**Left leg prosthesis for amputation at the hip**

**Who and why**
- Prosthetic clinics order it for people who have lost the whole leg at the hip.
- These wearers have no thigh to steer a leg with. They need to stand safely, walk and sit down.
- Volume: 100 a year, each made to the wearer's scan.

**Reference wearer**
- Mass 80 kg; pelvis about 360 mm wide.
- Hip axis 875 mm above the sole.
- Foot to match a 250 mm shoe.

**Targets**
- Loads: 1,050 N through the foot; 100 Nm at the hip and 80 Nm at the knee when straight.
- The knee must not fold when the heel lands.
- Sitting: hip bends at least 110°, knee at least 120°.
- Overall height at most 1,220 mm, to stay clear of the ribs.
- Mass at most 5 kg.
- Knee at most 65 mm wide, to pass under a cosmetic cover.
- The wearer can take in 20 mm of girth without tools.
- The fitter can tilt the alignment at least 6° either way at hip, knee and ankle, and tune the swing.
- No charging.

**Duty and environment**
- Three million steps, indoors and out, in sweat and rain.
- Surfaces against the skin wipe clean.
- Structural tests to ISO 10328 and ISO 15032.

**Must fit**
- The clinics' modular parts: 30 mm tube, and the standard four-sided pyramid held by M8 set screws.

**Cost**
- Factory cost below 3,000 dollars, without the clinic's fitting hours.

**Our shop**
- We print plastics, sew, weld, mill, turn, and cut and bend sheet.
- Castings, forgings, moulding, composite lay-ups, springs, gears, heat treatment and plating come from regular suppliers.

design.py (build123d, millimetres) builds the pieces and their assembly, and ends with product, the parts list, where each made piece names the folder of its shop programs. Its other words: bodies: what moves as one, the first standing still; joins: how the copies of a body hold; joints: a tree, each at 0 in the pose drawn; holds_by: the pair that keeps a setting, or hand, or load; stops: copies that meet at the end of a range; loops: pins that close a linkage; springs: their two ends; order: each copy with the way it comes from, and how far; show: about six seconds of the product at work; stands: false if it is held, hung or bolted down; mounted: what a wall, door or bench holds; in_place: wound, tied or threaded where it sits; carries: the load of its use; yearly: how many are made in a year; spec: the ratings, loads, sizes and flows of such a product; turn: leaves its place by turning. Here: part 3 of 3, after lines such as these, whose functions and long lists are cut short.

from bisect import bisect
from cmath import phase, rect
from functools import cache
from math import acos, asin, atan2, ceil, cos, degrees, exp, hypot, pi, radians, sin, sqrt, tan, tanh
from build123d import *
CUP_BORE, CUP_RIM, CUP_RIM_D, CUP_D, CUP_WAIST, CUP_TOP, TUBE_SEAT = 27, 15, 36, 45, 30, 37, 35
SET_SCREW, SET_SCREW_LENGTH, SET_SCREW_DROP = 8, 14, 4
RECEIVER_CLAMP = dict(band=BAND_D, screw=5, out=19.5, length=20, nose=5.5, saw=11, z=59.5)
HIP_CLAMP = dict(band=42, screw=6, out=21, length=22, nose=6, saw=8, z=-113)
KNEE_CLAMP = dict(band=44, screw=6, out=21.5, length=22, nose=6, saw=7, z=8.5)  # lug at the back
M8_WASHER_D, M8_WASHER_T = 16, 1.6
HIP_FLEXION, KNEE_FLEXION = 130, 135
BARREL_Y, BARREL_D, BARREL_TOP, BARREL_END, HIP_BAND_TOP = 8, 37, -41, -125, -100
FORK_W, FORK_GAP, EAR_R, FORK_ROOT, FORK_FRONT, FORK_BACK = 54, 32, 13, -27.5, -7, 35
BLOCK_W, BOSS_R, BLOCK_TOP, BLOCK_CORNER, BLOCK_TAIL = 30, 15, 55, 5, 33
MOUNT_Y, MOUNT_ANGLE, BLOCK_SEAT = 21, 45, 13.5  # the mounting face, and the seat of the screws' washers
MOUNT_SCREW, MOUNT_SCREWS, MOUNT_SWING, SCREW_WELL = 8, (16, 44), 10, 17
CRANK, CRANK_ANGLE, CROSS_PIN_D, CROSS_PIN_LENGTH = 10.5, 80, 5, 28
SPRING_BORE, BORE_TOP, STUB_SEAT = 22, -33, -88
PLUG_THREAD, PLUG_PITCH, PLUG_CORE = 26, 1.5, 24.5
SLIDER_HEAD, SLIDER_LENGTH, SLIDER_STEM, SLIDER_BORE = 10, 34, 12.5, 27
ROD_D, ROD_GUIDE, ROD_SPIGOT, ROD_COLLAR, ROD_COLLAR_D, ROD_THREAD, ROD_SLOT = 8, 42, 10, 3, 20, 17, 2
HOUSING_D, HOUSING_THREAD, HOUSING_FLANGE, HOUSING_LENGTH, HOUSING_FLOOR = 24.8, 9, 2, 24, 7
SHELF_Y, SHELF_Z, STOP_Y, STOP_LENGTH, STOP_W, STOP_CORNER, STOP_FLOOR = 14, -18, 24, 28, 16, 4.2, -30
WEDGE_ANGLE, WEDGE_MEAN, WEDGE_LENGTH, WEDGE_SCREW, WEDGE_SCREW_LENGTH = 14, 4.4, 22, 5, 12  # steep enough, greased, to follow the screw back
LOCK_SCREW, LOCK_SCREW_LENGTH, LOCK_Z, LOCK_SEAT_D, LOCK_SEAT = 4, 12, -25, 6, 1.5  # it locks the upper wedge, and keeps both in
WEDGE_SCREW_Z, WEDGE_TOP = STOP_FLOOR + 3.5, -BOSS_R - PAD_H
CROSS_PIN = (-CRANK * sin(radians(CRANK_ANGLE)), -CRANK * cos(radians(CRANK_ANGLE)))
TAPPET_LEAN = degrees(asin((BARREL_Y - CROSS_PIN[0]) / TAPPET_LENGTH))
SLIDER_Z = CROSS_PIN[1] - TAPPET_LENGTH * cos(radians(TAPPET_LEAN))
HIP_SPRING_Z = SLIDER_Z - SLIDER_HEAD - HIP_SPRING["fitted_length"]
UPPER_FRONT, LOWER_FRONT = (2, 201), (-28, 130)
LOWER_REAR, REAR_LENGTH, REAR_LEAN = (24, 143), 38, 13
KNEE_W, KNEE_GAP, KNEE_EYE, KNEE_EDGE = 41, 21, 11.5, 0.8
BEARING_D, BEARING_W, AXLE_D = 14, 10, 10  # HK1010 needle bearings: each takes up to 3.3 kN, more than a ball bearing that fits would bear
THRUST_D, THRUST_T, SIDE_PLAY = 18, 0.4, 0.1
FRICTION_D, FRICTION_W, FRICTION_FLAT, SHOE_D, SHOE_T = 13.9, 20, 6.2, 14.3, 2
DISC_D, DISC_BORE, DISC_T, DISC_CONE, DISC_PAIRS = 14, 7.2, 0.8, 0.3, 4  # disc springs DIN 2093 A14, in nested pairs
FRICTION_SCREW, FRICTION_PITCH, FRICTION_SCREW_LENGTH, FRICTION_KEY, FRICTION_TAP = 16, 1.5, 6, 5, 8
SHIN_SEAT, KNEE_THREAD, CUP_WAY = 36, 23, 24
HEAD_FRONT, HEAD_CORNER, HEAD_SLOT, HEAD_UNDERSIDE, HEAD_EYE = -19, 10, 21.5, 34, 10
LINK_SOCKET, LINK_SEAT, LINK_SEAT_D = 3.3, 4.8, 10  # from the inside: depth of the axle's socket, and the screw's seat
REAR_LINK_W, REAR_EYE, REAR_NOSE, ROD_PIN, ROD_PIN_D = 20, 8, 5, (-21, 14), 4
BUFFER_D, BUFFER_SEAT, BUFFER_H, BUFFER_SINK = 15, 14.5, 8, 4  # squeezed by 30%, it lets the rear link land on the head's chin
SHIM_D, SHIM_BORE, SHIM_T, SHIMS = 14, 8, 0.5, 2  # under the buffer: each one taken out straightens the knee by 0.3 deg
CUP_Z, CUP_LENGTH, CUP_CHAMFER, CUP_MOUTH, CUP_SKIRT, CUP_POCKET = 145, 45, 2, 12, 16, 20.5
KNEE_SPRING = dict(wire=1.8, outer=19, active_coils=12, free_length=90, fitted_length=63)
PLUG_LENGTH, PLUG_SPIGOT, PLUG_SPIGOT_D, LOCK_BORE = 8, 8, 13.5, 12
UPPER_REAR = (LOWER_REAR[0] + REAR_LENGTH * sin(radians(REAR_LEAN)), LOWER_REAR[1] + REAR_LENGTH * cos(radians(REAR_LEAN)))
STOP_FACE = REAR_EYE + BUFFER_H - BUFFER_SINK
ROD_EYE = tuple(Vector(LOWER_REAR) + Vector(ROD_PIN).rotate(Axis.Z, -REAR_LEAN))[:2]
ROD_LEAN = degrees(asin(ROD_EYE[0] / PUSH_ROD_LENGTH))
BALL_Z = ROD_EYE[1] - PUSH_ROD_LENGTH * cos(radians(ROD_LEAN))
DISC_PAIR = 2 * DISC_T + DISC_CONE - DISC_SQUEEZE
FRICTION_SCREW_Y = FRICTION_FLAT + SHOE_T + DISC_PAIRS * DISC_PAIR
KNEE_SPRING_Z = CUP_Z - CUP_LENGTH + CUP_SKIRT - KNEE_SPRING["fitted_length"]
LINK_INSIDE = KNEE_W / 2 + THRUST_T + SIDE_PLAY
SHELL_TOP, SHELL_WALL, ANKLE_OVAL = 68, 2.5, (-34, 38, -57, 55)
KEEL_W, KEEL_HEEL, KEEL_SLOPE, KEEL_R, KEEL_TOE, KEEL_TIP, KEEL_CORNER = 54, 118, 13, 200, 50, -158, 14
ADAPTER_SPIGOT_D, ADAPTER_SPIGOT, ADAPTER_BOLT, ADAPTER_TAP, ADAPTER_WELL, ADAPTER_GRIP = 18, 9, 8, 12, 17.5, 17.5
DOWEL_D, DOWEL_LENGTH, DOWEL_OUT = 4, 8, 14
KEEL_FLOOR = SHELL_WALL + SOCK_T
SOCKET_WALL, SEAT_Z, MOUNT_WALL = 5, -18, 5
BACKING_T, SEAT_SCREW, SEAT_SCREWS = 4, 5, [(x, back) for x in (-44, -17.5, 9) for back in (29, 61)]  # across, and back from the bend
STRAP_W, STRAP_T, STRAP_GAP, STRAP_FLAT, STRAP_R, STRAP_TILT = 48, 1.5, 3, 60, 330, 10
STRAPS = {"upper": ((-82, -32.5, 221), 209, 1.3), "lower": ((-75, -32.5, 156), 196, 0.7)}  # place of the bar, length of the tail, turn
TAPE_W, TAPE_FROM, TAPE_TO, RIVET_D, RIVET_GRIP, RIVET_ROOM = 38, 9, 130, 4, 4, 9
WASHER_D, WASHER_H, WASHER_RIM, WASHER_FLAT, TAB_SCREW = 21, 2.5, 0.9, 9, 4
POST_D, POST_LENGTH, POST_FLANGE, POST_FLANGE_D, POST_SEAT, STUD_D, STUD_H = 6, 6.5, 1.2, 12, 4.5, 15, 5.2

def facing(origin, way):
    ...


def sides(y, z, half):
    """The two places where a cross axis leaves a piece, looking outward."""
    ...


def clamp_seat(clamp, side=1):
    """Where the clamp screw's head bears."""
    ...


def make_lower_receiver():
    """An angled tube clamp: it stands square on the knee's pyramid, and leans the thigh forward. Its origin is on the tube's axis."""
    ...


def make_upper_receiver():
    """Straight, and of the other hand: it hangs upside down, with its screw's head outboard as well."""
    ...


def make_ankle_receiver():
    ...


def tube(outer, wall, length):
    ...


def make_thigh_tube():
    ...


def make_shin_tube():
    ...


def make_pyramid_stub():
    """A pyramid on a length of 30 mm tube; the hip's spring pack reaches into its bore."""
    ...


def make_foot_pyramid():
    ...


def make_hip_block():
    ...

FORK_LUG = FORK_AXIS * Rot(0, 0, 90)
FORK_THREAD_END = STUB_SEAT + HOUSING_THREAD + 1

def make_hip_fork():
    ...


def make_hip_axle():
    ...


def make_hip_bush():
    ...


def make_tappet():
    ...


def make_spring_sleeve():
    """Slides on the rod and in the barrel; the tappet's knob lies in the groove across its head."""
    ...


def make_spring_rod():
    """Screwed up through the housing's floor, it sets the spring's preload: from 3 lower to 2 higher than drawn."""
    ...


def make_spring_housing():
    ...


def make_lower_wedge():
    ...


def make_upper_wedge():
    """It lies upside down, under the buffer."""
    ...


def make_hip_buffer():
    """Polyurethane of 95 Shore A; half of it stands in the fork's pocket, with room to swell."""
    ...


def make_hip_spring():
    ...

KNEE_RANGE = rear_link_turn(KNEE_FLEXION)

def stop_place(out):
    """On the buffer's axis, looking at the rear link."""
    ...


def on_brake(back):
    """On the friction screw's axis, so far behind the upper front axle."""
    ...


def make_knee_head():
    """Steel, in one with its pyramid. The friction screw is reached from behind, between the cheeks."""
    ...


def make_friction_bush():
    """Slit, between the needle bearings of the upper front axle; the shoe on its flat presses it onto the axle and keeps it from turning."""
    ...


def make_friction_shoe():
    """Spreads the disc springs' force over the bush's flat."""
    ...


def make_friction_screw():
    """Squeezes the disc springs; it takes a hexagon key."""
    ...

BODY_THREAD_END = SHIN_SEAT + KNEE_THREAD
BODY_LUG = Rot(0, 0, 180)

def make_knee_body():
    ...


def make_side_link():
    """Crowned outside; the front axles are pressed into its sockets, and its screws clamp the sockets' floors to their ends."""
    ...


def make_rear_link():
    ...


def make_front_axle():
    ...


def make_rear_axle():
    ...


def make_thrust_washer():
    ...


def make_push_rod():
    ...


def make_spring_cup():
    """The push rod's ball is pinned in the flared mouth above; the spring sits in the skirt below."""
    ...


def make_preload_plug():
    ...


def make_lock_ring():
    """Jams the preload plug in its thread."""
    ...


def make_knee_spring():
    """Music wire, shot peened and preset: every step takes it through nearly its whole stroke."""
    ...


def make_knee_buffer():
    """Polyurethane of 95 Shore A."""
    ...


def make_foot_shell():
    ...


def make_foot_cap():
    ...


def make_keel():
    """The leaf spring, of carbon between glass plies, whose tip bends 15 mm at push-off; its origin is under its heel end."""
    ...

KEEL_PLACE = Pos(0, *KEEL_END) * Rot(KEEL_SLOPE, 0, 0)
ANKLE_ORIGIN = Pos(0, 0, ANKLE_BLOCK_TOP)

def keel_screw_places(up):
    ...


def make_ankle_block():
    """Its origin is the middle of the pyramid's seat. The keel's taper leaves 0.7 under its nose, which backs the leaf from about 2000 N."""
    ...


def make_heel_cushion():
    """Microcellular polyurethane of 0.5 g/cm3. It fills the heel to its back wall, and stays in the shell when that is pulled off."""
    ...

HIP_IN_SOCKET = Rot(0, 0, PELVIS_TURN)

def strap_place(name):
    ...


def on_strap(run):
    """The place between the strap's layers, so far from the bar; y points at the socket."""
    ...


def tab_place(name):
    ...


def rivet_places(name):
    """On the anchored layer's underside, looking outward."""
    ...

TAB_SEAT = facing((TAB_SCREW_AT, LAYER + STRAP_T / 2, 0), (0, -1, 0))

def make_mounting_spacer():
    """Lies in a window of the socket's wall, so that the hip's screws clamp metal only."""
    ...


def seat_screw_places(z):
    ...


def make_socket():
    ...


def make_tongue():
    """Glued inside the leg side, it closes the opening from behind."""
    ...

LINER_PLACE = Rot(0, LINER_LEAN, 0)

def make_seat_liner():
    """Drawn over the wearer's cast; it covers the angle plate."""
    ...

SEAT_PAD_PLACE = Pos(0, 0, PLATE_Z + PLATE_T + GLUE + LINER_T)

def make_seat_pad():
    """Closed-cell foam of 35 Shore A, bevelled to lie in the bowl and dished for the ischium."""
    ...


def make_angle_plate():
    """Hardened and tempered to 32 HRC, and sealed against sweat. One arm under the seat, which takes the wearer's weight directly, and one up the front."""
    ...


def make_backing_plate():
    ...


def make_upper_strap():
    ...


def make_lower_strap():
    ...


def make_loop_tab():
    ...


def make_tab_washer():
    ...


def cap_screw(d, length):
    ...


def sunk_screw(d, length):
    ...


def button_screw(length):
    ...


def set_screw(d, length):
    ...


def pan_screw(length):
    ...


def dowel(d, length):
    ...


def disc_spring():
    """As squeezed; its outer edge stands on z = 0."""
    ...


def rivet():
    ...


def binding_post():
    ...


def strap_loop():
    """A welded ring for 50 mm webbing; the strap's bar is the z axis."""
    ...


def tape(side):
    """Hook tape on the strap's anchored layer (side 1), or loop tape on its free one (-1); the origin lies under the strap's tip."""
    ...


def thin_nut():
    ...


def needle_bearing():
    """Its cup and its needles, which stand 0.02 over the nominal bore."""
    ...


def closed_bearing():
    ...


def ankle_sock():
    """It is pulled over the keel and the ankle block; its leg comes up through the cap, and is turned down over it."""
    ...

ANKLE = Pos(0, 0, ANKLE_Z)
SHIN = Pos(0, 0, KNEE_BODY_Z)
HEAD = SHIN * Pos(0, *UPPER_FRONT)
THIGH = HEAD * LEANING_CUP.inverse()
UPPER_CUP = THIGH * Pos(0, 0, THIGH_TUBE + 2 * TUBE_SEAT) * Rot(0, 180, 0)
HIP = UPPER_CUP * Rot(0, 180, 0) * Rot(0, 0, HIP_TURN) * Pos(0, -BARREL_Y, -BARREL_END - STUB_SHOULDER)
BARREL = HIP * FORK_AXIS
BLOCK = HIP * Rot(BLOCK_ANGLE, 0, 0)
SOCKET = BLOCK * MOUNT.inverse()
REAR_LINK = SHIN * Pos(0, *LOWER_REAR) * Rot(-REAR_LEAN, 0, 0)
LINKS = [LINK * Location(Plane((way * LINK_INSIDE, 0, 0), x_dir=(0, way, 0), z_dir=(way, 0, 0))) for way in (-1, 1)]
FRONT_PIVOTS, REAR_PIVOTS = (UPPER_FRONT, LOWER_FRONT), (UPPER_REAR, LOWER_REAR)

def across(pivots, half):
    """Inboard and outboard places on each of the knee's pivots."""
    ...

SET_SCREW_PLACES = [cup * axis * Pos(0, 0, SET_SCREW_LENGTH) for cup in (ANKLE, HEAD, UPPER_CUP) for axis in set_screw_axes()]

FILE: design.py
# The pairs face each other in turn, with an inner edge at each end of the stack
DISC_PLACES = [HEAD * on_brake(FRICTION_FLAT + SHOE_T + (pair // 2 * 2 + 1) * DISC_PAIR) * Rot(0 if pair % 2 else 180, 0, 0) * Pos(0, 0, DISC_T * (k == pair % 2))
               for pair in range(DISC_PAIRS) for k in range(2)]
THRUST_WASHERS = across(FRONT_PIVOTS, LINK_INSIDE - THRUST_T) + across(REAR_PIVOTS, REAR_LINK_W / 2)

if __name__ == "__main__":
    tab, loop, hooks, loops, washer, post, pan, solid_rivet = make_loop_tab(), strap_loop(), tape(1), tape(-1), make_tab_washer(), binding_post(), pan_screw(8), rivet()
    bush, link, front_axle, rear_axle, thrust_washer = make_hip_bush(), make_side_link(), make_front_axle(), make_rear_axle(), make_thrust_washer()
    bearing, end_bearing, m8_washer = needle_bearing(), closed_bearing(), tube(M8_WASHER_D, 3.8, M8_WASHER_T)
    mount_screw, barrel_screw, clamp_screw = cap_screw(8, 22), cap_screw(6, 20), cap_screw(5, 20)
    hip_screw, link_screw, keel_screw = sunk_screw(6, 12), button_screw(10), sunk_screw(6, 20)
    rod_pin, seat_screw = dowel(ROD_PIN_D, REAR_LINK_W), sunk_screw(SEAT_SCREW, 16)
    grub, disc, shim = set_screw(SET_SCREW, SET_SCREW_LENGTH), disc_spring(), tube(SHIM_D, (SHIM_D - SHIM_BORE) / 2, SHIM_T)
    assembly = Compound(children=[
        SOCKET * make_socket(),  # Socket-1
        SOCKET * make_tongue(),  # Tongue-1
        SOCKET * LINER_PLACE * make_seat_liner(),  # Seat liner-1
        SOCKET * SEAT_PAD_PLACE * make_seat_pad(),  # Seat pad-1
        SOCKET * HIP_IN_SOCKET * make_angle_plate(),  # Angle plate-1
        SOCKET * HIP_IN_SOCKET * Pos(0, 0, SEAT_Z - BACKING_T) * make_backing_plate(),  # Backing plate-1
        *[SOCKET * HIP_IN_SOCKET * p * seat_screw for p in seat_screw_places(SEAT_Z - BACKING_T)],  # Seat screw
        SOCKET * strap_place("upper") * make_upper_strap(),  # Upper strap-1
        SOCKET * strap_place("lower") * make_lower_strap(),  # Lower strap-1
        *[SOCKET * strap_place(n) * on_strap(STRAPS[n][1]) * hooks for n in STRAPS],  # Hook tape
        *[SOCKET * strap_place(n) * on_strap(STRAPS[n][1]) * loops for n in STRAPS],  # Loop tape
        *[SOCKET * strap_place(n) * p * Pos(0, 0, STRAP_T) * solid_rivet for n in STRAPS for p in rivet_places(n)],  # Rivet
        *[SOCKET * strap_place(n) * loop for n in STRAPS],  # Loop
        *[SOCKET * tab_place(n) * tab for n in STRAPS],  # Loop tab
        *[SOCKET * tab_place(n) * TAB_SEAT * Pos(0, 0, 2 * STRAP_T) * washer for n in STRAPS],  # Tab washer
        *[SOCKET * tab_place(n) * TAB_SEAT * Pos(0, 0, 2 * STRAP_T + WASHER_H) * pan for n in STRAPS],  # Tab screw
        *[SOCKET * tab_place(n) * TAB_SEAT * Pos(0, 0, -POST_SEAT) * post for n in STRAPS],  # Binding post
        BLOCK * make_hip_block(),  # Hip block-1
        BLOCK * Pos(0, MOUNT_Y + MOUNT_WALL, 0) * Rot(90, 0, 0) * make_mounting_spacer(),  # Mounting spacer-1
        *[BLOCK * facing((0, BLOCK_SEAT, z), (0, -1, 0)) * m8_washer for z in MOUNT_SCREWS],  # Mounting washer
        *[BLOCK * facing((0, BLOCK_SEAT - M8_WASHER_T, z), (0, -1, 0)) * mount_screw for z in MOUNT_SCREWS],  # Mounting screw
        *[HIP * p * bush for p in sides(0, 0, BLOCK_W / 2)],  # Hip bush
        HIP * sides(*CROSS_PIN, -CROSS_PIN_LENGTH / 2)[1] * dowel(CROSS_PIN_D, CROSS_PIN_LENGTH),  # Cross pin-1
        HIP * Pos(0, *CROSS_PIN) * Rot(TAPPET_LEAN, 0, 0) * make_tappet(),  # Tappet-1
        HIP * make_hip_fork(),  # Hip fork-1
        HIP * Rot(0, 90, 0) * make_hip_axle(),  # Hip axle-1
        *[HIP * p * hip_screw for p in sides(0, 0, FORK_W / 2)],  # Hip axle screw
        HIP * Pos(0, STOP_Y, STOP_FLOOR) * make_lower_wedge(),  # Lower wedge-1
        HIP * Pos(0, STOP_Y, WEDGE_TOP) * Rot(0, 180, 0) * make_upper_wedge(),  # Upper wedge-1
        HIP * Pos(0, STOP_Y, WEDGE_TOP) * make_hip_buffer(),  # Hip buffer-1
        HIP * sides(STOP_Y, WEDGE_SCREW_Z, WEDGE_LENGTH / 2 - 0.1 + WEDGE_SCREW_LENGTH)[1] * set_screw(WEDGE_SCREW, WEDGE_SCREW_LENGTH),  # Wedge screw-1
        HIP * sides(STOP_Y, LOCK_Z, STOP_LENGTH / 2 - LOCK_SEAT + LOCK_SCREW_LENGTH)[0] * set_screw(LOCK_SCREW, LOCK_SCREW_LENGTH),  # Lock screw-1
        BARREL * Pos(0, 0, SLIDER_Z) * make_spring_sleeve(),  # Spring sleeve-1
        BARREL * Pos(0, 0, HIP_SPRING_Z) * make_hip_spring(),  # Hip spring-1
        BARREL * Pos(0, 0, HIP_SPRING_Z) * make_spring_rod(),  # Spring rod-1
        BARREL * Pos(0, 0, STUB_SEAT) * make_spring_housing(),  # Spring housing-1
        BARREL * Pos(0, 0, STUB_SEAT - HOUSING_LENGTH - 4) * thin_nut(),  # Preload nut-1
        HIP * FORK_LUG * clamp_seat(HIP_CLAMP, -1) * barrel_screw,  # Barrel screw-1
        SHIN * BODY_LUG * clamp_seat(KNEE_CLAMP, -1) * barrel_screw,  # Barrel screw-2
        UPPER_CUP * make_pyramid_stub(),  # Pyramid stub-1
        UPPER_CUP * make_upper_receiver(),  # Upper receiver-1
        THIGH * Pos(0, 0, TUBE_SEAT) * make_thigh_tube(),  # Thigh tube-1
        THIGH * make_lower_receiver(),  # Lower receiver-1
        THIGH * clamp_seat(RECEIVER_CLAMP) * clamp_screw,  # Clamp screw-1
        UPPER_CUP * clamp_seat(RECEIVER_CLAMP, -1) * clamp_screw,  # Clamp screw-2
        *[p * grub for p in SET_SCREW_PLACES],  # Set screw
        HEAD * make_knee_head(),  # Knee head-1
        HEAD * stop_place(STOP_FACE + BUFFER_SINK) * make_knee_buffer(),  # Knee buffer-1
        *[HEAD * stop_place(STOP_FACE + BUFFER_SINK + k * SHIM_T) * shim for k in range(SHIMS, 0, -1)],  # Buffer shim
        HEAD * Rot(0, 90, 0) * make_friction_bush(),  # Friction bush-1
        HEAD * on_brake(FRICTION_FLAT + SHOE_T / 2) * make_friction_shoe(),  # Friction shoe-1
        *[p * disc for p in DISC_PLACES],  # Disc spring
        HEAD * on_brake(FRICTION_SCREW_Y) * make_friction_screw(),  # Friction screw-1
        SHIN * make_knee_body(),  # Knee body-1
        *[p * bearing for p in across(FRONT_PIVOTS, KNEE_W / 2 - BEARING_W)],  # Needle bearing
        *[p * end_bearing for p in across(REAR_PIVOTS, KNEE_W / 2 - BEARING_W)],  # Closed needle bearing
        *[p * thrust_washer for p in THRUST_WASHERS],  # Thrust washer
        *[p * link for p in LINKS],  # Side link
        *[SHIN * sides(*pivot, 0)[1] * front_axle for pivot in FRONT_PIVOTS],  # Front axle
        *[p * link_screw for p in across(FRONT_PIVOTS, LINK_INSIDE + LINK_SEAT)],  # Link screw
        REAR_LINK * make_rear_link(),  # Rear link-1
        *[SHIN * sides(*pivot, 0)[1] * rear_axle for pivot in REAR_PIVOTS],  # Rear axle
        *[SHIN * sides(*pivot, -REAR_LINK_W / 2)[1] * rod_pin for pivot in (ROD_EYE, (0, BALL_Z))],  # Rod pin
        SHIN * Pos(0, 0, BALL_Z) * Rot(-ROD_LEAN, 0, 0) * make_push_rod(),  # Push rod-1
        SHIN * Pos(0, 0, CUP_Z) * make_spring_cup(),  # Spring cup-1
        SHIN * Pos(0, 0, KNEE_SPRING_Z) * make_knee_spring(),  # Knee spring-1
        SHIN * Pos(0, 0, KNEE_SPRING_Z) * make_preload_plug(),  # Preload plug-1
        SHIN * Pos(0, 0, KNEE_SPRING_Z - PLUG_LENGTH) * make_lock_ring(),  # Lock ring-1
        ANKLE * Pos(0, 0, TUBE_SEAT) * make_shin_tube(),  # Shin tube-1
        ANKLE * make_ankle_receiver(),  # Ankle receiver-1
        ANKLE * make_foot_pyramid(),  # Foot pyramid-1
        ANKLE_ORIGIN * make_ankle_block(),  # Ankle block-1
        ANKLE_ORIGIN * Pos(0, -DOWEL_OUT, -DOWEL_LENGTH / 2) * dowel(DOWEL_D, DOWEL_LENGTH),  # Ankle dowel-1
        ANKLE_ORIGIN * facing((0, 0, -ADAPTER_GRIP), (0, 0, -1)) * m8_washer,  # Foot washer-1
        ANKLE_ORIGIN * facing((0, 0, -ADAPTER_GRIP - M8_WASHER_T), (0, 0, -1)) * cap_screw(ADAPTER_BOLT, 20),  # Foot bolt-1
        KEEL_PLACE * make_keel(),  # Keel-1
        *[p * keel_screw for p in keel_screw_places(0)],  # Keel screw
        Pos(0, 0, SHELL_WALL) * make_heel_cushion(),  # Heel cushion-1
        Location() * make_foot_shell(),  # Foot shell-1
        Pos(0, 0, SHELL_TOP) * make_foot_cap(),  # Foot cap-1
        Location() * ankle_sock(),  # Ankle sock-1
    ])


# ================================================================ product
def at(place, *point):
    return [round(v, 4) for v in (place * Pos(*point or (0, 0, 0))).position]


def way(place, *direction):
    return [round(v, 5) for v in (place * Pos(*direction)).position - place.position]


def put(copies, direction, travel):
    return {"put": [copies] if isinstance(copies, str) else copies, "from": direction, "travel": travel}


def each(name, *numbers):
    return [f"{name}-{n}" for n in numbers]


def made(material, finish, *names, **more):
    return {name: {"folder": name.lower().replace(" ", "_"), "material": material, "finish": finish, **more} for name in names}


def thread(male, d, pitch, start, end):
    return {"male": male, "d": d, "pitch": pitch, "from": list(start), "to": list(end)}


UP, DOWN, OUT, BACK = [0, 0, 1], [0, 0, -1], [1, 0, 0], [0, 1, 0]
SKIN, SILVER, BLACK = "#b97a4e plastic", "aluminium", "#17171a anodised"
HIP_X, BARREL_DOWN = way(HIP, 1, 0, 0), way(HIP, 0, 0, -1)
SET_SCREWS = [(f"Set screw-{k}", place) for k, place in enumerate(SET_SCREW_PLACES, 1)]


def screw_in(screws):
    return [put(name, way(place, 0, 0, 1), 20) for name, place in screws]


def both_sides(name, first, axis=OUT):
    """An inboard copy and the outboard one that follows it."""
    return [put(f"{name}-{first + k}", [sign * v for v in axis], 20) for k, sign in enumerate((-1, 1))]


def strap_order(k, name):
    return [{"put": [f"{name.capitalize()} strap-1"], "in_place": "threaded"}, *[put(f"Rivet-{2 * k + j - 1}", way(SOCKET * strap_place(name) * p, 0, 0, -1), 15) for j, p in enumerate(rivet_places(name))]]


def tab_order(k, name):
    seat = SOCKET * tab_place(name) * TAB_SEAT
    return [{"group": f"{name} tab", "steps": [{"put": [f"Loop-{k}"]}, {"put": [f"Loop tab-{k}"], "in_place": "threaded"}]}, put(f"@{name} tab", way(seat, 0, 0, 1), 20),
            put(f"Binding post-{k}", way(seat, 0, 0, -1), 15), put(f"Tab washer-{k}", way(seat, 0, 0, 1), 10), put(f"Tab screw-{k}", way(seat, 0, 0, 1), 15),
            *strap_order(k, name), *[put(f"{kind} tape-{k}", way(SOCKET * strap_place(name), 0, 0, 1), STRAP_W) for kind in ("Hook", "Loop")]]


STOP_OUT = way(stop_place(0), 0, 0, -1)
BRAKE = ["Friction shoe-1", *each("Disc spring", *range(1, len(DISC_PLACES) + 1)), "Friction screw-1"]
STOP = [*each("Buffer shim", *range(1, SHIMS + 1)), "Knee buffer-1"]

product = {
    "name": "Modular hip-disarticulation leg prosthesis, left",
    "yearly": 100,
    "pieces": {
        **made("PETG", SKIN, "Socket", "Tongue"),
        **made("fabric", "#d3ab8a plastic", "Seat liner"),
        **made("foam", "#d3ab8a foam", "Seat pad"),
        **made("fabric", "#d6bd0c plastic", "Upper strap", "Lower strap", "Loop tab"),
        **made("acetal (POM)", "black plastic", "Tab washer"),
        **made("aluminium 7075-T6", SILVER, "Hip block", "Upper receiver", "Lower receiver"),
        **made("aluminium 7075-T6", SILVER, "Hip fork", threads=[thread(False, PLUG_THREAD, PLUG_PITCH, (0, BARREL_Y, STUB_SEAT), (0, BARREL_Y, FORK_THREAD_END))]),
        **made("aluminium 6061-T6", SILVER, "Spring housing", threads=[thread(True, PLUG_THREAD, PLUG_PITCH, (0, 0, 2.65), (0, 0, HOUSING_THREAD)),
                                                                        thread(False, ROD_D, 1.25, (0, 0, -HOUSING_LENGTH), (0, 0, HOUSING_FLOOR - HOUSING_LENGTH))]),
        **made("aluminium 6061-T6", SILVER, "Thigh tube", "Shin tube", "Mounting spacer"),
        **made("aluminium 6061-T6", "#b97a4e paint", "Backing plate"),
        **made("phosphor bronze", "bronze", "Hip bush", "Spring sleeve", "Lower wedge", "Thrust washer"),
        **made("stainless steel 420", "stainless steel", "Hip axle", "Tappet", "Upper wedge"),
        **made("stainless steel 420", "grey paint", "Angle plate"),
        **made("stainless steel 420", "stainless steel", "Pyramid stub", "Ankle receiver", "Foot pyramid"),
        **made("stainless steel 420", "blackened steel", "Knee head", threads=[thread(False, FRICTION_SCREW, FRICTION_PITCH, (0, HEAD_SLOT, 0), (0, HEAD_SLOT - FRICTION_TAP, 0))]),
        **made("phenolic laminate", "brown plastic", "Friction bush"),
        **made("case-hardening steel 16MnCr5", "blackened steel", "Front axle", "Rear axle"),
        **made("stainless steel 303", "stainless steel", "Spring rod", threads=[thread(True, ROD_D, 1.25, (0, 0, -ROD_COLLAR - 2), (0, 0, -ROD_COLLAR - ROD_THREAD))]),
        **made("stainless steel 303", "stainless steel", "Push rod", "Friction shoe"),
        **made("stainless steel 303", "stainless steel", "Friction screw", threads=[thread(True, FRICTION_SCREW, FRICTION_PITCH, (0, 0, 0), (0, 0, FRICTION_SCREW_LENGTH))]),
        **made("spring steel", "blackened steel", "Hip spring", "Knee spring"),
        **made("TPU", "black rubber", "Hip buffer", "Knee buffer"),
        **made("aluminium 7075-T6", BLACK, "Rear link"),
        **made("aluminium 7075-T6", BLACK, "Knee body", threads=[thread(False, PLUG_THREAD, PLUG_PITCH, (0, 0, SHIN_SEAT), (0, 0, BODY_THREAD_END))]),
        **made("aluminium 7075-T6", "#e0461a anodised", "Side link"),
        **made("acetal (POM)", "white plastic", "Spring cup"),
        **made("acetal (POM)", "white plastic", "Preload plug", threads=[thread(True, PLUG_THREAD, PLUG_PITCH, (0, 0, -PLUG_LENGTH), (0, 0, 0))]),
        **made("aluminium 6061-T6", SILVER, "Lock ring", threads=[thread(True, PLUG_THREAD, PLUG_PITCH, (0, 0, -PLUG_LENGTH), (0, 0, 0))]),
        **made("carbon fibre laminate", "black plastic", "Keel"),
        **made("aluminium 6061-T6", "#1f5fae anodised", "Ankle block"),
        **made("foam", "grey foam", "Heel cushion"),
        **made("TPU", "#cc9e74 plastic", "Foot shell"),
        **made("PA12", "#cc9e74 plastic", "Foot cap"),
        "Ankle sock": {"bought": "knitted prosthetic foot sock, cuff turned down", "material": "fabric", "finish": "white fabric", "grams": 20},
        "Needle bearing": {"bought": "drawn cup needle roller bearing HK1010", "material": "bearing steel 100Cr6", "finish": "steel", "grams": 4.1},
        "Closed needle bearing": {"bought": "drawn cup needle roller bearing BK1010, one end closed", "material": "bearing steel 100Cr6", "finish": "steel", "grams": 4.3},
        "Disc spring": {"bought": "disc spring DIN 2093 A14, 14 x 7.2 x 0.8, free height 1.1", "material": "spring steel", "finish": "blackened steel", "grams": 0.7},
        "Buffer shim": {"bought": "shim ring DIN 988 8 x 14 x 0.5", "material": "stainless steel 304", "finish": "stainless steel", "grams": 0.4},
        "Loop": {"bought": "welded stainless steel loop for 50 mm webbing, wire 3", "material": "stainless steel 304", "finish": "stainless steel", "grams": 6.6},
        "Hook tape": {"bought": "sew-on hook tape, 38 wide", "material": "fabric", "finish": "black fabric", "grams": 1.5},
        "Loop tape": {"bought": "sew-on loop tape, 38 wide", "material": "fabric", "finish": "black fabric", "grams": 1.5},
        "Rivet": {"bought": f"RIVET {RIVET_D}x{RIVET_GRIP}"},
        "Tab screw": {"bought": "ISO7045 M4x8", "finish": "stainless steel"},
        "Keel screw": {"bought": "ISO10642 M6x20 10.9 zinc flake", "finish": "zinc steel"},  # torque to be set by test, from 12 Nm
        "Binding post": {"bought": "binding post M4, barrel 6 x 6.5", "material": "stainless steel 304", "finish": "stainless steel", "grams": 2,
                         "threads": [thread(False, TAB_SCREW, 0.7, (0, 0, POST_LENGTH), (0, 0, 1))]},
        **{name: {"bought": size, "finish": "blackened steel"} for name, size in {
            "Mounting screw": "ISO4762 M8x22", "Mounting washer": "ISO7089 M8", "Foot bolt": "ISO4762 M8x20", "Barrel screw": "ISO4762 M6x20",
            "Clamp screw": "ISO4762 M5x20", "Hip axle screw": "ISO10642 M6x12", "Set screw": "ISO4026 M8x14", "Wedge screw": "ISO4026 M5x12",
            "Lock screw": "ISO4026 M4x12"}.items()},
        **{name: {"bought": size, "finish": "stainless steel"} for name, size in {
            "Link screw": "ISO7380 M5x10", "Seat screw": "ISO10642 M5x16", "Preload nut": "ISO4035 M8", "Foot washer": "ISO7089 M8",
            "Cross pin": "ISO2338 5x28", "Rod pin": "ISO2338 4x20", "Ankle dowel": "ISO2338 4x8"}.items()},
    },
    "bodies": {
        "pelvis": ["Socket-1"],
        "thigh": ["Hip fork-1", "Hip axle-1", *each("Hip axle screw", 1, 2), "Lower wedge-1", "Upper wedge-1", "Hip buffer-1", "Wedge screw-1", "Lock screw-1", "Hip spring-1", "Spring rod-1",
                  "Spring housing-1", "Preload nut-1", "Barrel screw-1", "Pyramid stub-1", "Upper receiver-1", "Thigh tube-1", "Lower receiver-1", *each("Clamp screw", 1, 2),
                  *[name for name, _ in SET_SCREWS[4:]], "Knee head-1", *STOP, "Friction bush-1", *BRAKE, *each("Needle bearing", 1, 2),
                  *each("Closed needle bearing", 1, 2)],
        "tappet": ["Tappet-1"],
        "spring sleeve": ["Spring sleeve-1"],
        "side links": [*each("Side link", 1, 2), *each("Front axle", 1, 2), *each("Link screw", 1, 2, 3, 4), *each("Thrust washer", 1, 2, 3, 4)],
        "rear link": ["Rear link-1", *each("Rear axle", 1, 2), *each("Thrust washer", 5, 6, 7, 8), "Rod pin-1"],
        "push rod": ["Push rod-1"],
        "spring cup": ["Spring cup-1", "Rod pin-2"],
        "shin": ["Knee body-1", *each("Needle bearing", 3, 4), *each("Closed needle bearing", 3, 4), "Knee spring-1", "Preload plug-1", "Lock ring-1", "Barrel screw-2", "Shin tube-1",
                 "Ankle receiver-1", *[name for name, _ in SET_SCREWS[:4]], "Foot pyramid-1", "Ankle block-1", "Ankle dowel-1", "Foot washer-1", "Foot bolt-1", "Keel-1",
                 *each("Keel screw", 1, 2, 3), "Heel cushion-1", "Foot shell-1", "Foot cap-1", "Ankle sock-1"],
    },
    "joins": [
        ["Tongue-1", "Socket-1", "glue"], ["Seat liner-1", "Socket-1", "glue"], ["Seat pad-1", "Seat liner-1", "glue"],
        ["Angle plate-1", "Socket-1", "glue"], ["Mounting spacer-1", "Socket-1", "glue"],
        # Hook and loop are each sewn to one layer of the strap, and peel apart to open or tighten the socket
        *[[f"{kind} tape-{k}", f"{name.capitalize()} strap-1", "sew"] for kind in ("Hook", "Loop") for k, name in enumerate(STRAPS, 1)],
        ["Hip bush-1", "Hip block-1", "press"], ["Hip bush-2", "Hip block-1", "press"], ["Cross pin-1", "Hip block-1", "press"],
        ["Hip buffer-1", "Upper wedge-1", "glue"], ["Hip axle-1", "Hip fork-1", "press"],
        ["Hip fork-1", "Pyramid stub-1", "clamp"], ["Upper receiver-1", "Thigh tube-1", "clamp"], ["Lower receiver-1", "Thigh tube-1", "clamp"], ["Knee body-1", "Shin tube-1", "clamp"],
        *[[cup, "Knee head-1", "press"] for cup in each("Needle bearing", 1, 2) + each("Closed needle bearing", 1, 2)],
        *[[cup, "Knee body-1", "press"] for cup in each("Needle bearing", 3, 4) + each("Closed needle bearing", 3, 4)],
        *[[pin, link, "press"] for pin in each("Front axle", 1, 2) for link in each("Side link", 1, 2)],
        *[[pin, "Rear link-1", "press"] for pin in each("Rear axle", 1, 2)],
        ["Knee buffer-1", "Knee head-1", "press"], ["Rod pin-1", "Rear link-1", "press"], ["Rod pin-2", "Spring cup-1", "press"],
        ["Ankle receiver-1", "Shin tube-1", "glue"], ["Ankle dowel-1", "Ankle block-1", "press"],
        ["Heel cushion-1", "Foot shell-1", "glue"], ["Foot cap-1", "Foot shell-1", "snap"],
    ],
    # Pyramids, tube clamps, the hip block's angle, the hip's stop, the knee's friction and both preloads are set with tools and then locked; they are drawn as set, without joints
    "joints": [
        {"name": "hip", "type": "hinge", "on": "pelvis", "moves": "thigh", "at": at(HIP), "axis": way(HIP, -1, 0, 0), "range": [0, HIP_FLEXION], "holds_by": "load"},
        {"name": "tappet", "type": "hinge", "on": "pelvis", "moves": "tappet", "at": at(HIP, 0, *CROSS_PIN), "axis": HIP_X},
        {"name": "spring sleeve", "type": "slide", "on": "thigh", "moves": "spring sleeve", "at": at(BARREL, 0, 0, SLIDER_Z), "axis": BARREL_DOWN},
        # A four-bar knee has no single axis: this is its rear link, over whose range the shin turns from 0 to KNEE_FLEXION
        {"name": "knee", "type": "hinge", "on": "thigh", "moves": "rear link", "at": at(SHIN, 0, *UPPER_REAR), "axis": OUT, "range": [0, round(KNEE_RANGE, 1)], "holds_by": "load"},
        {"name": "knee lower rear", "type": "hinge", "on": "rear link", "moves": "shin", "at": at(SHIN, 0, *LOWER_REAR), "axis": OUT},
        {"name": "knee upper front", "type": "hinge", "on": "thigh", "moves": "side links", "at": at(SHIN, 0, *UPPER_FRONT), "axis": OUT},
        {"name": "push rod", "type": "hinge", "on": "rear link", "moves": "push rod", "at": at(SHIN, 0, *ROD_EYE), "axis": OUT},
        {"name": "spring cup", "type": "slide", "on": "shin", "moves": "spring cup", "at": at(SHIN, 0, 0, BALL_Z), "axis": DOWN},
    ],
    "loops": [
        {"between": ["tappet", "spring sleeve"], "at": at(BARREL, 0, 0, SLIDER_Z), "axis": HIP_X},
        {"between": ["side links", "shin"], "at": at(SHIN, 0, *LOWER_FRONT), "axis": OUT},
        {"between": ["push rod", "spring cup"], "at": at(SHIN, 0, 0, BALL_Z), "axis": OUT},
    ],
    "stops": [
        {"joint": "hip", "at": 0, "between": ["Hip block-1", "Hip buffer-1"]},
        {"joint": "hip", "at": HIP_FLEXION, "between": ["Hip block-1", "Hip fork-1"]},
        {"joint": "knee", "at": 0, "between": ["Rear link-1", "Knee buffer-1"]},
        {"joint": "knee", "at": round(KNEE_RANGE, 1), "between": ["Knee head-1", "Knee body-1"]},
    ],
    "springs": [
        {"copy": "Hip spring-1", "from": ["thigh", at(BARREL, 0, 0, HIP_SPRING_Z)], "to": ["spring sleeve", at(BARREL, 0, 0, SLIDER_Z - SLIDER_HEAD)]},
        {"copy": "Knee spring-1", "from": ["shin", at(SHIN, 0, 0, KNEE_SPRING_Z)], "to": ["spring cup", at(SHIN, 0, 0, KNEE_SPRING_Z + KNEE_SPRING["fitted_length"])]},
    ],
    # Every screw in metal is set with medium thread locker; bushes, needles, wedges and sliding pieces are greased
    "order": [
        {"put": ["Socket-1"]},
        {"put": ["Angle plate-1"], "path": [way(SOCKET * HIP_IN_SOCKET, 0, 12, 22), way(SOCKET, -70, 15, 40), way(SOCKET, 0, 0, 330)]},
        put("Backing plate-1", way(SOCKET, 0, 0, -1), 10),
        put(each("Seat screw", *range(1, len(SEAT_SCREWS) + 1)), way(SOCKET, 0, 0, -1), 20),
        {"put": ["Seat liner-1"], "path": [way(SOCKET, -40, 0, 20), way(SOCKET, 0, 0, 340)]},
        {"put": ["Seat pad-1"], "path": [way(SOCKET, -40, 0, 30), way(SOCKET, 0, 0, 330)]},
        {"put": ["Tongue-1"], "path": [way(SOCKET, 0, 30, 0), way(SOCKET, 0, 0, 260)]},
        *[step for k, name in enumerate(STRAPS, 1) for step in tab_order(k, name)],
        put("Mounting spacer-1", way(BLOCK, 0, -1, 0), 15),
        put("Hip block-1", way(BLOCK, 0, -1, 0), 40),
        put(each("Mounting washer", 1, 2), way(BLOCK, 0, -1, 0), 40),
        put(each("Mounting screw", 1, 2), way(BLOCK, 0, -1, 0), 50),
        put("Tappet-1", way(BLOCK, 0, -1, 0), 30),
        put("Cross pin-1", HIP_X, 35),
        *both_sides("Hip bush", 1, HIP_X),
        {"group": "fork", "steps": [{"put": ["Hip fork-1"]}, *[put(name, way(HIP, 0, 0, 1), 45) for name in ("Lower wedge-1", "Upper wedge-1", "Hip buffer-1")],
                                    put("Wedge screw-1", HIP_X, 20), put("Lock screw-1", way(HIP, -1, 0, 0), 20)]},
        {"put": ["@fork"], "path": [way(HIP, 0, 0, -70)]},
        put("Hip axle-1", HIP_X, 60),
        *both_sides("Hip axle screw", 1, HIP_X),
        put("Spring sleeve-1", BARREL_DOWN, 100),
        {"group": "spring pack", "steps": [{"put": ["Spring housing-1"]}, put("Spring rod-1", way(HIP, 0, 0, 1), 40), put("Preload nut-1", BARREL_DOWN, 15),
                                           put("Hip spring-1", way(HIP, 0, 0, 1), 50)]},
        put("@spring pack", BARREL_DOWN, 90),
        put("Pyramid stub-1", BARREL_DOWN, 40),
        put("Barrel screw-1", way(HIP, 0, -1, 0), 25),
        put("Upper receiver-1", BARREL_DOWN, 30),
        *screw_in(SET_SCREWS[8:]),
        put("Thigh tube-1", way(THIGH, 0, 0, -1), 40),
        put("Lower receiver-1", way(THIGH, 0, 0, -1), 40),
        put(each("Clamp screw", 1, 2), OUT, 25),

        {"group": "knee", "steps": [
            {"put": ["Knee body-1"]}, *both_sides("Needle bearing", 3),
            {"group": "rear link", "steps": [{"put": ["Rear link-1"]}, put("Push rod-1", [0, -1, 0], 15), put("Rod pin-1", OUT, 25), put("Spring cup-1", DOWN, 30), put("Rod pin-2", OUT, 25)]},
            put("@rear link", UP, 60),
            put(each("Thrust washer", 7, 8), BACK, 25), put("Rear axle-2", OUT, 45), *both_sides("Closed needle bearing", 3),
            {"group": "head", "steps": [{"put": ["Knee head-1"]}, put("Friction bush-1", OUT, 35), *both_sides("Needle bearing", 1), *[put(name, BACK, 40) for name in BRAKE],
                                        *[put(name, [-v for v in STOP_OUT], 40) for name in STOP]]},
            put("@head", STOP_OUT, 50),
            put(each("Thrust washer", 5, 6), BACK, 25), put("Rear axle-1", OUT, 45), *both_sides("Closed needle bearing", 1),
            put(each("Front axle", 1, 2), OUT, 50), *both_sides("Thrust washer", 1), *both_sides("Thrust washer", 3),
            *both_sides("Side link", 1), *both_sides("Link screw", 1), *both_sides("Link screw", 3),
            put("Knee spring-1", DOWN, 120), put("Preload plug-1", DOWN, 60), put("Lock ring-1", DOWN, 45)]},
        put("@knee", DOWN, 30),
        *screw_in(SET_SCREWS[4:8]),
        {"group": "foot", "steps": [
            {"put": ["Foot shell-1"]},
            put("Heel cushion-1", UP, 75),
            {"group": "keel", "steps": [{"put": ["Ankle block-1"]}, put("Ankle dowel-1", UP, 10), put("Foot pyramid-1", UP, 15), put("Foot washer-1", DOWN, 35), put("Foot bolt-1", DOWN, 50),
                                        put("Keel-1", way(KEEL_PLACE, 0, 0, -1), 15), put(each("Keel screw", 1, 2, 3), way(KEEL_PLACE, 0, 0, -1), 20),
                                        put("Ankle receiver-1", UP, 30), *screw_in(SET_SCREWS[:4]), {"put": ["Ankle sock-1"], "in_place": "threaded"}]},
            {"put": ["@keel"], "turn": {"at": [0, KEEL_TIP, KEEL_FLOOR], "axis": OUT, "angle": 12}, "path": [[0, 180, 85]]},
            put("Foot cap-1", UP, 70), put("Shin tube-1", UP, 35)]},
        put("@foot", DOWN, 40),
        put("Barrel screw-2", OUT, 25),
    ],
    "show": [
        {"move": {"hip": 12, "knee": 126}, "seconds": 0.8},
        {"move": {"hip": 35, "knee": 66}, "seconds": 0.5},
        {"move": {"hip": 32, "knee": 0}, "seconds": 0.4},
        {"move": {"hip": 0, "knee": 0}, "seconds": 1},
        {"move": {"hip": 100, "knee": 165}, "seconds": 1.8},
        {"move": {"hip": 0, "knee": 0}, "seconds": 1.6},
    ],
    "stands": False,
    "mounted": ["Socket-1"],  # worn on the pelvis
    "carries": [{"on": ["Keel-1"], "newtons": 1050, "way": UP}],  # the ground's push under an 80 kg wearer
    "spec": {"size": [None, None, 1220], "grams": 5000, "loads": [
        {"joint": "hip", "newton_metres": 100}, {"joint": "knee", "newton_metres": 80},
        {"on": "Keel-1", "newtons": 1050, "way": [0, 0.16, 1], "at": [0, -116, KEEL_FLOOR]}]},  # push-off, from the ball of the foot toward the seat
}
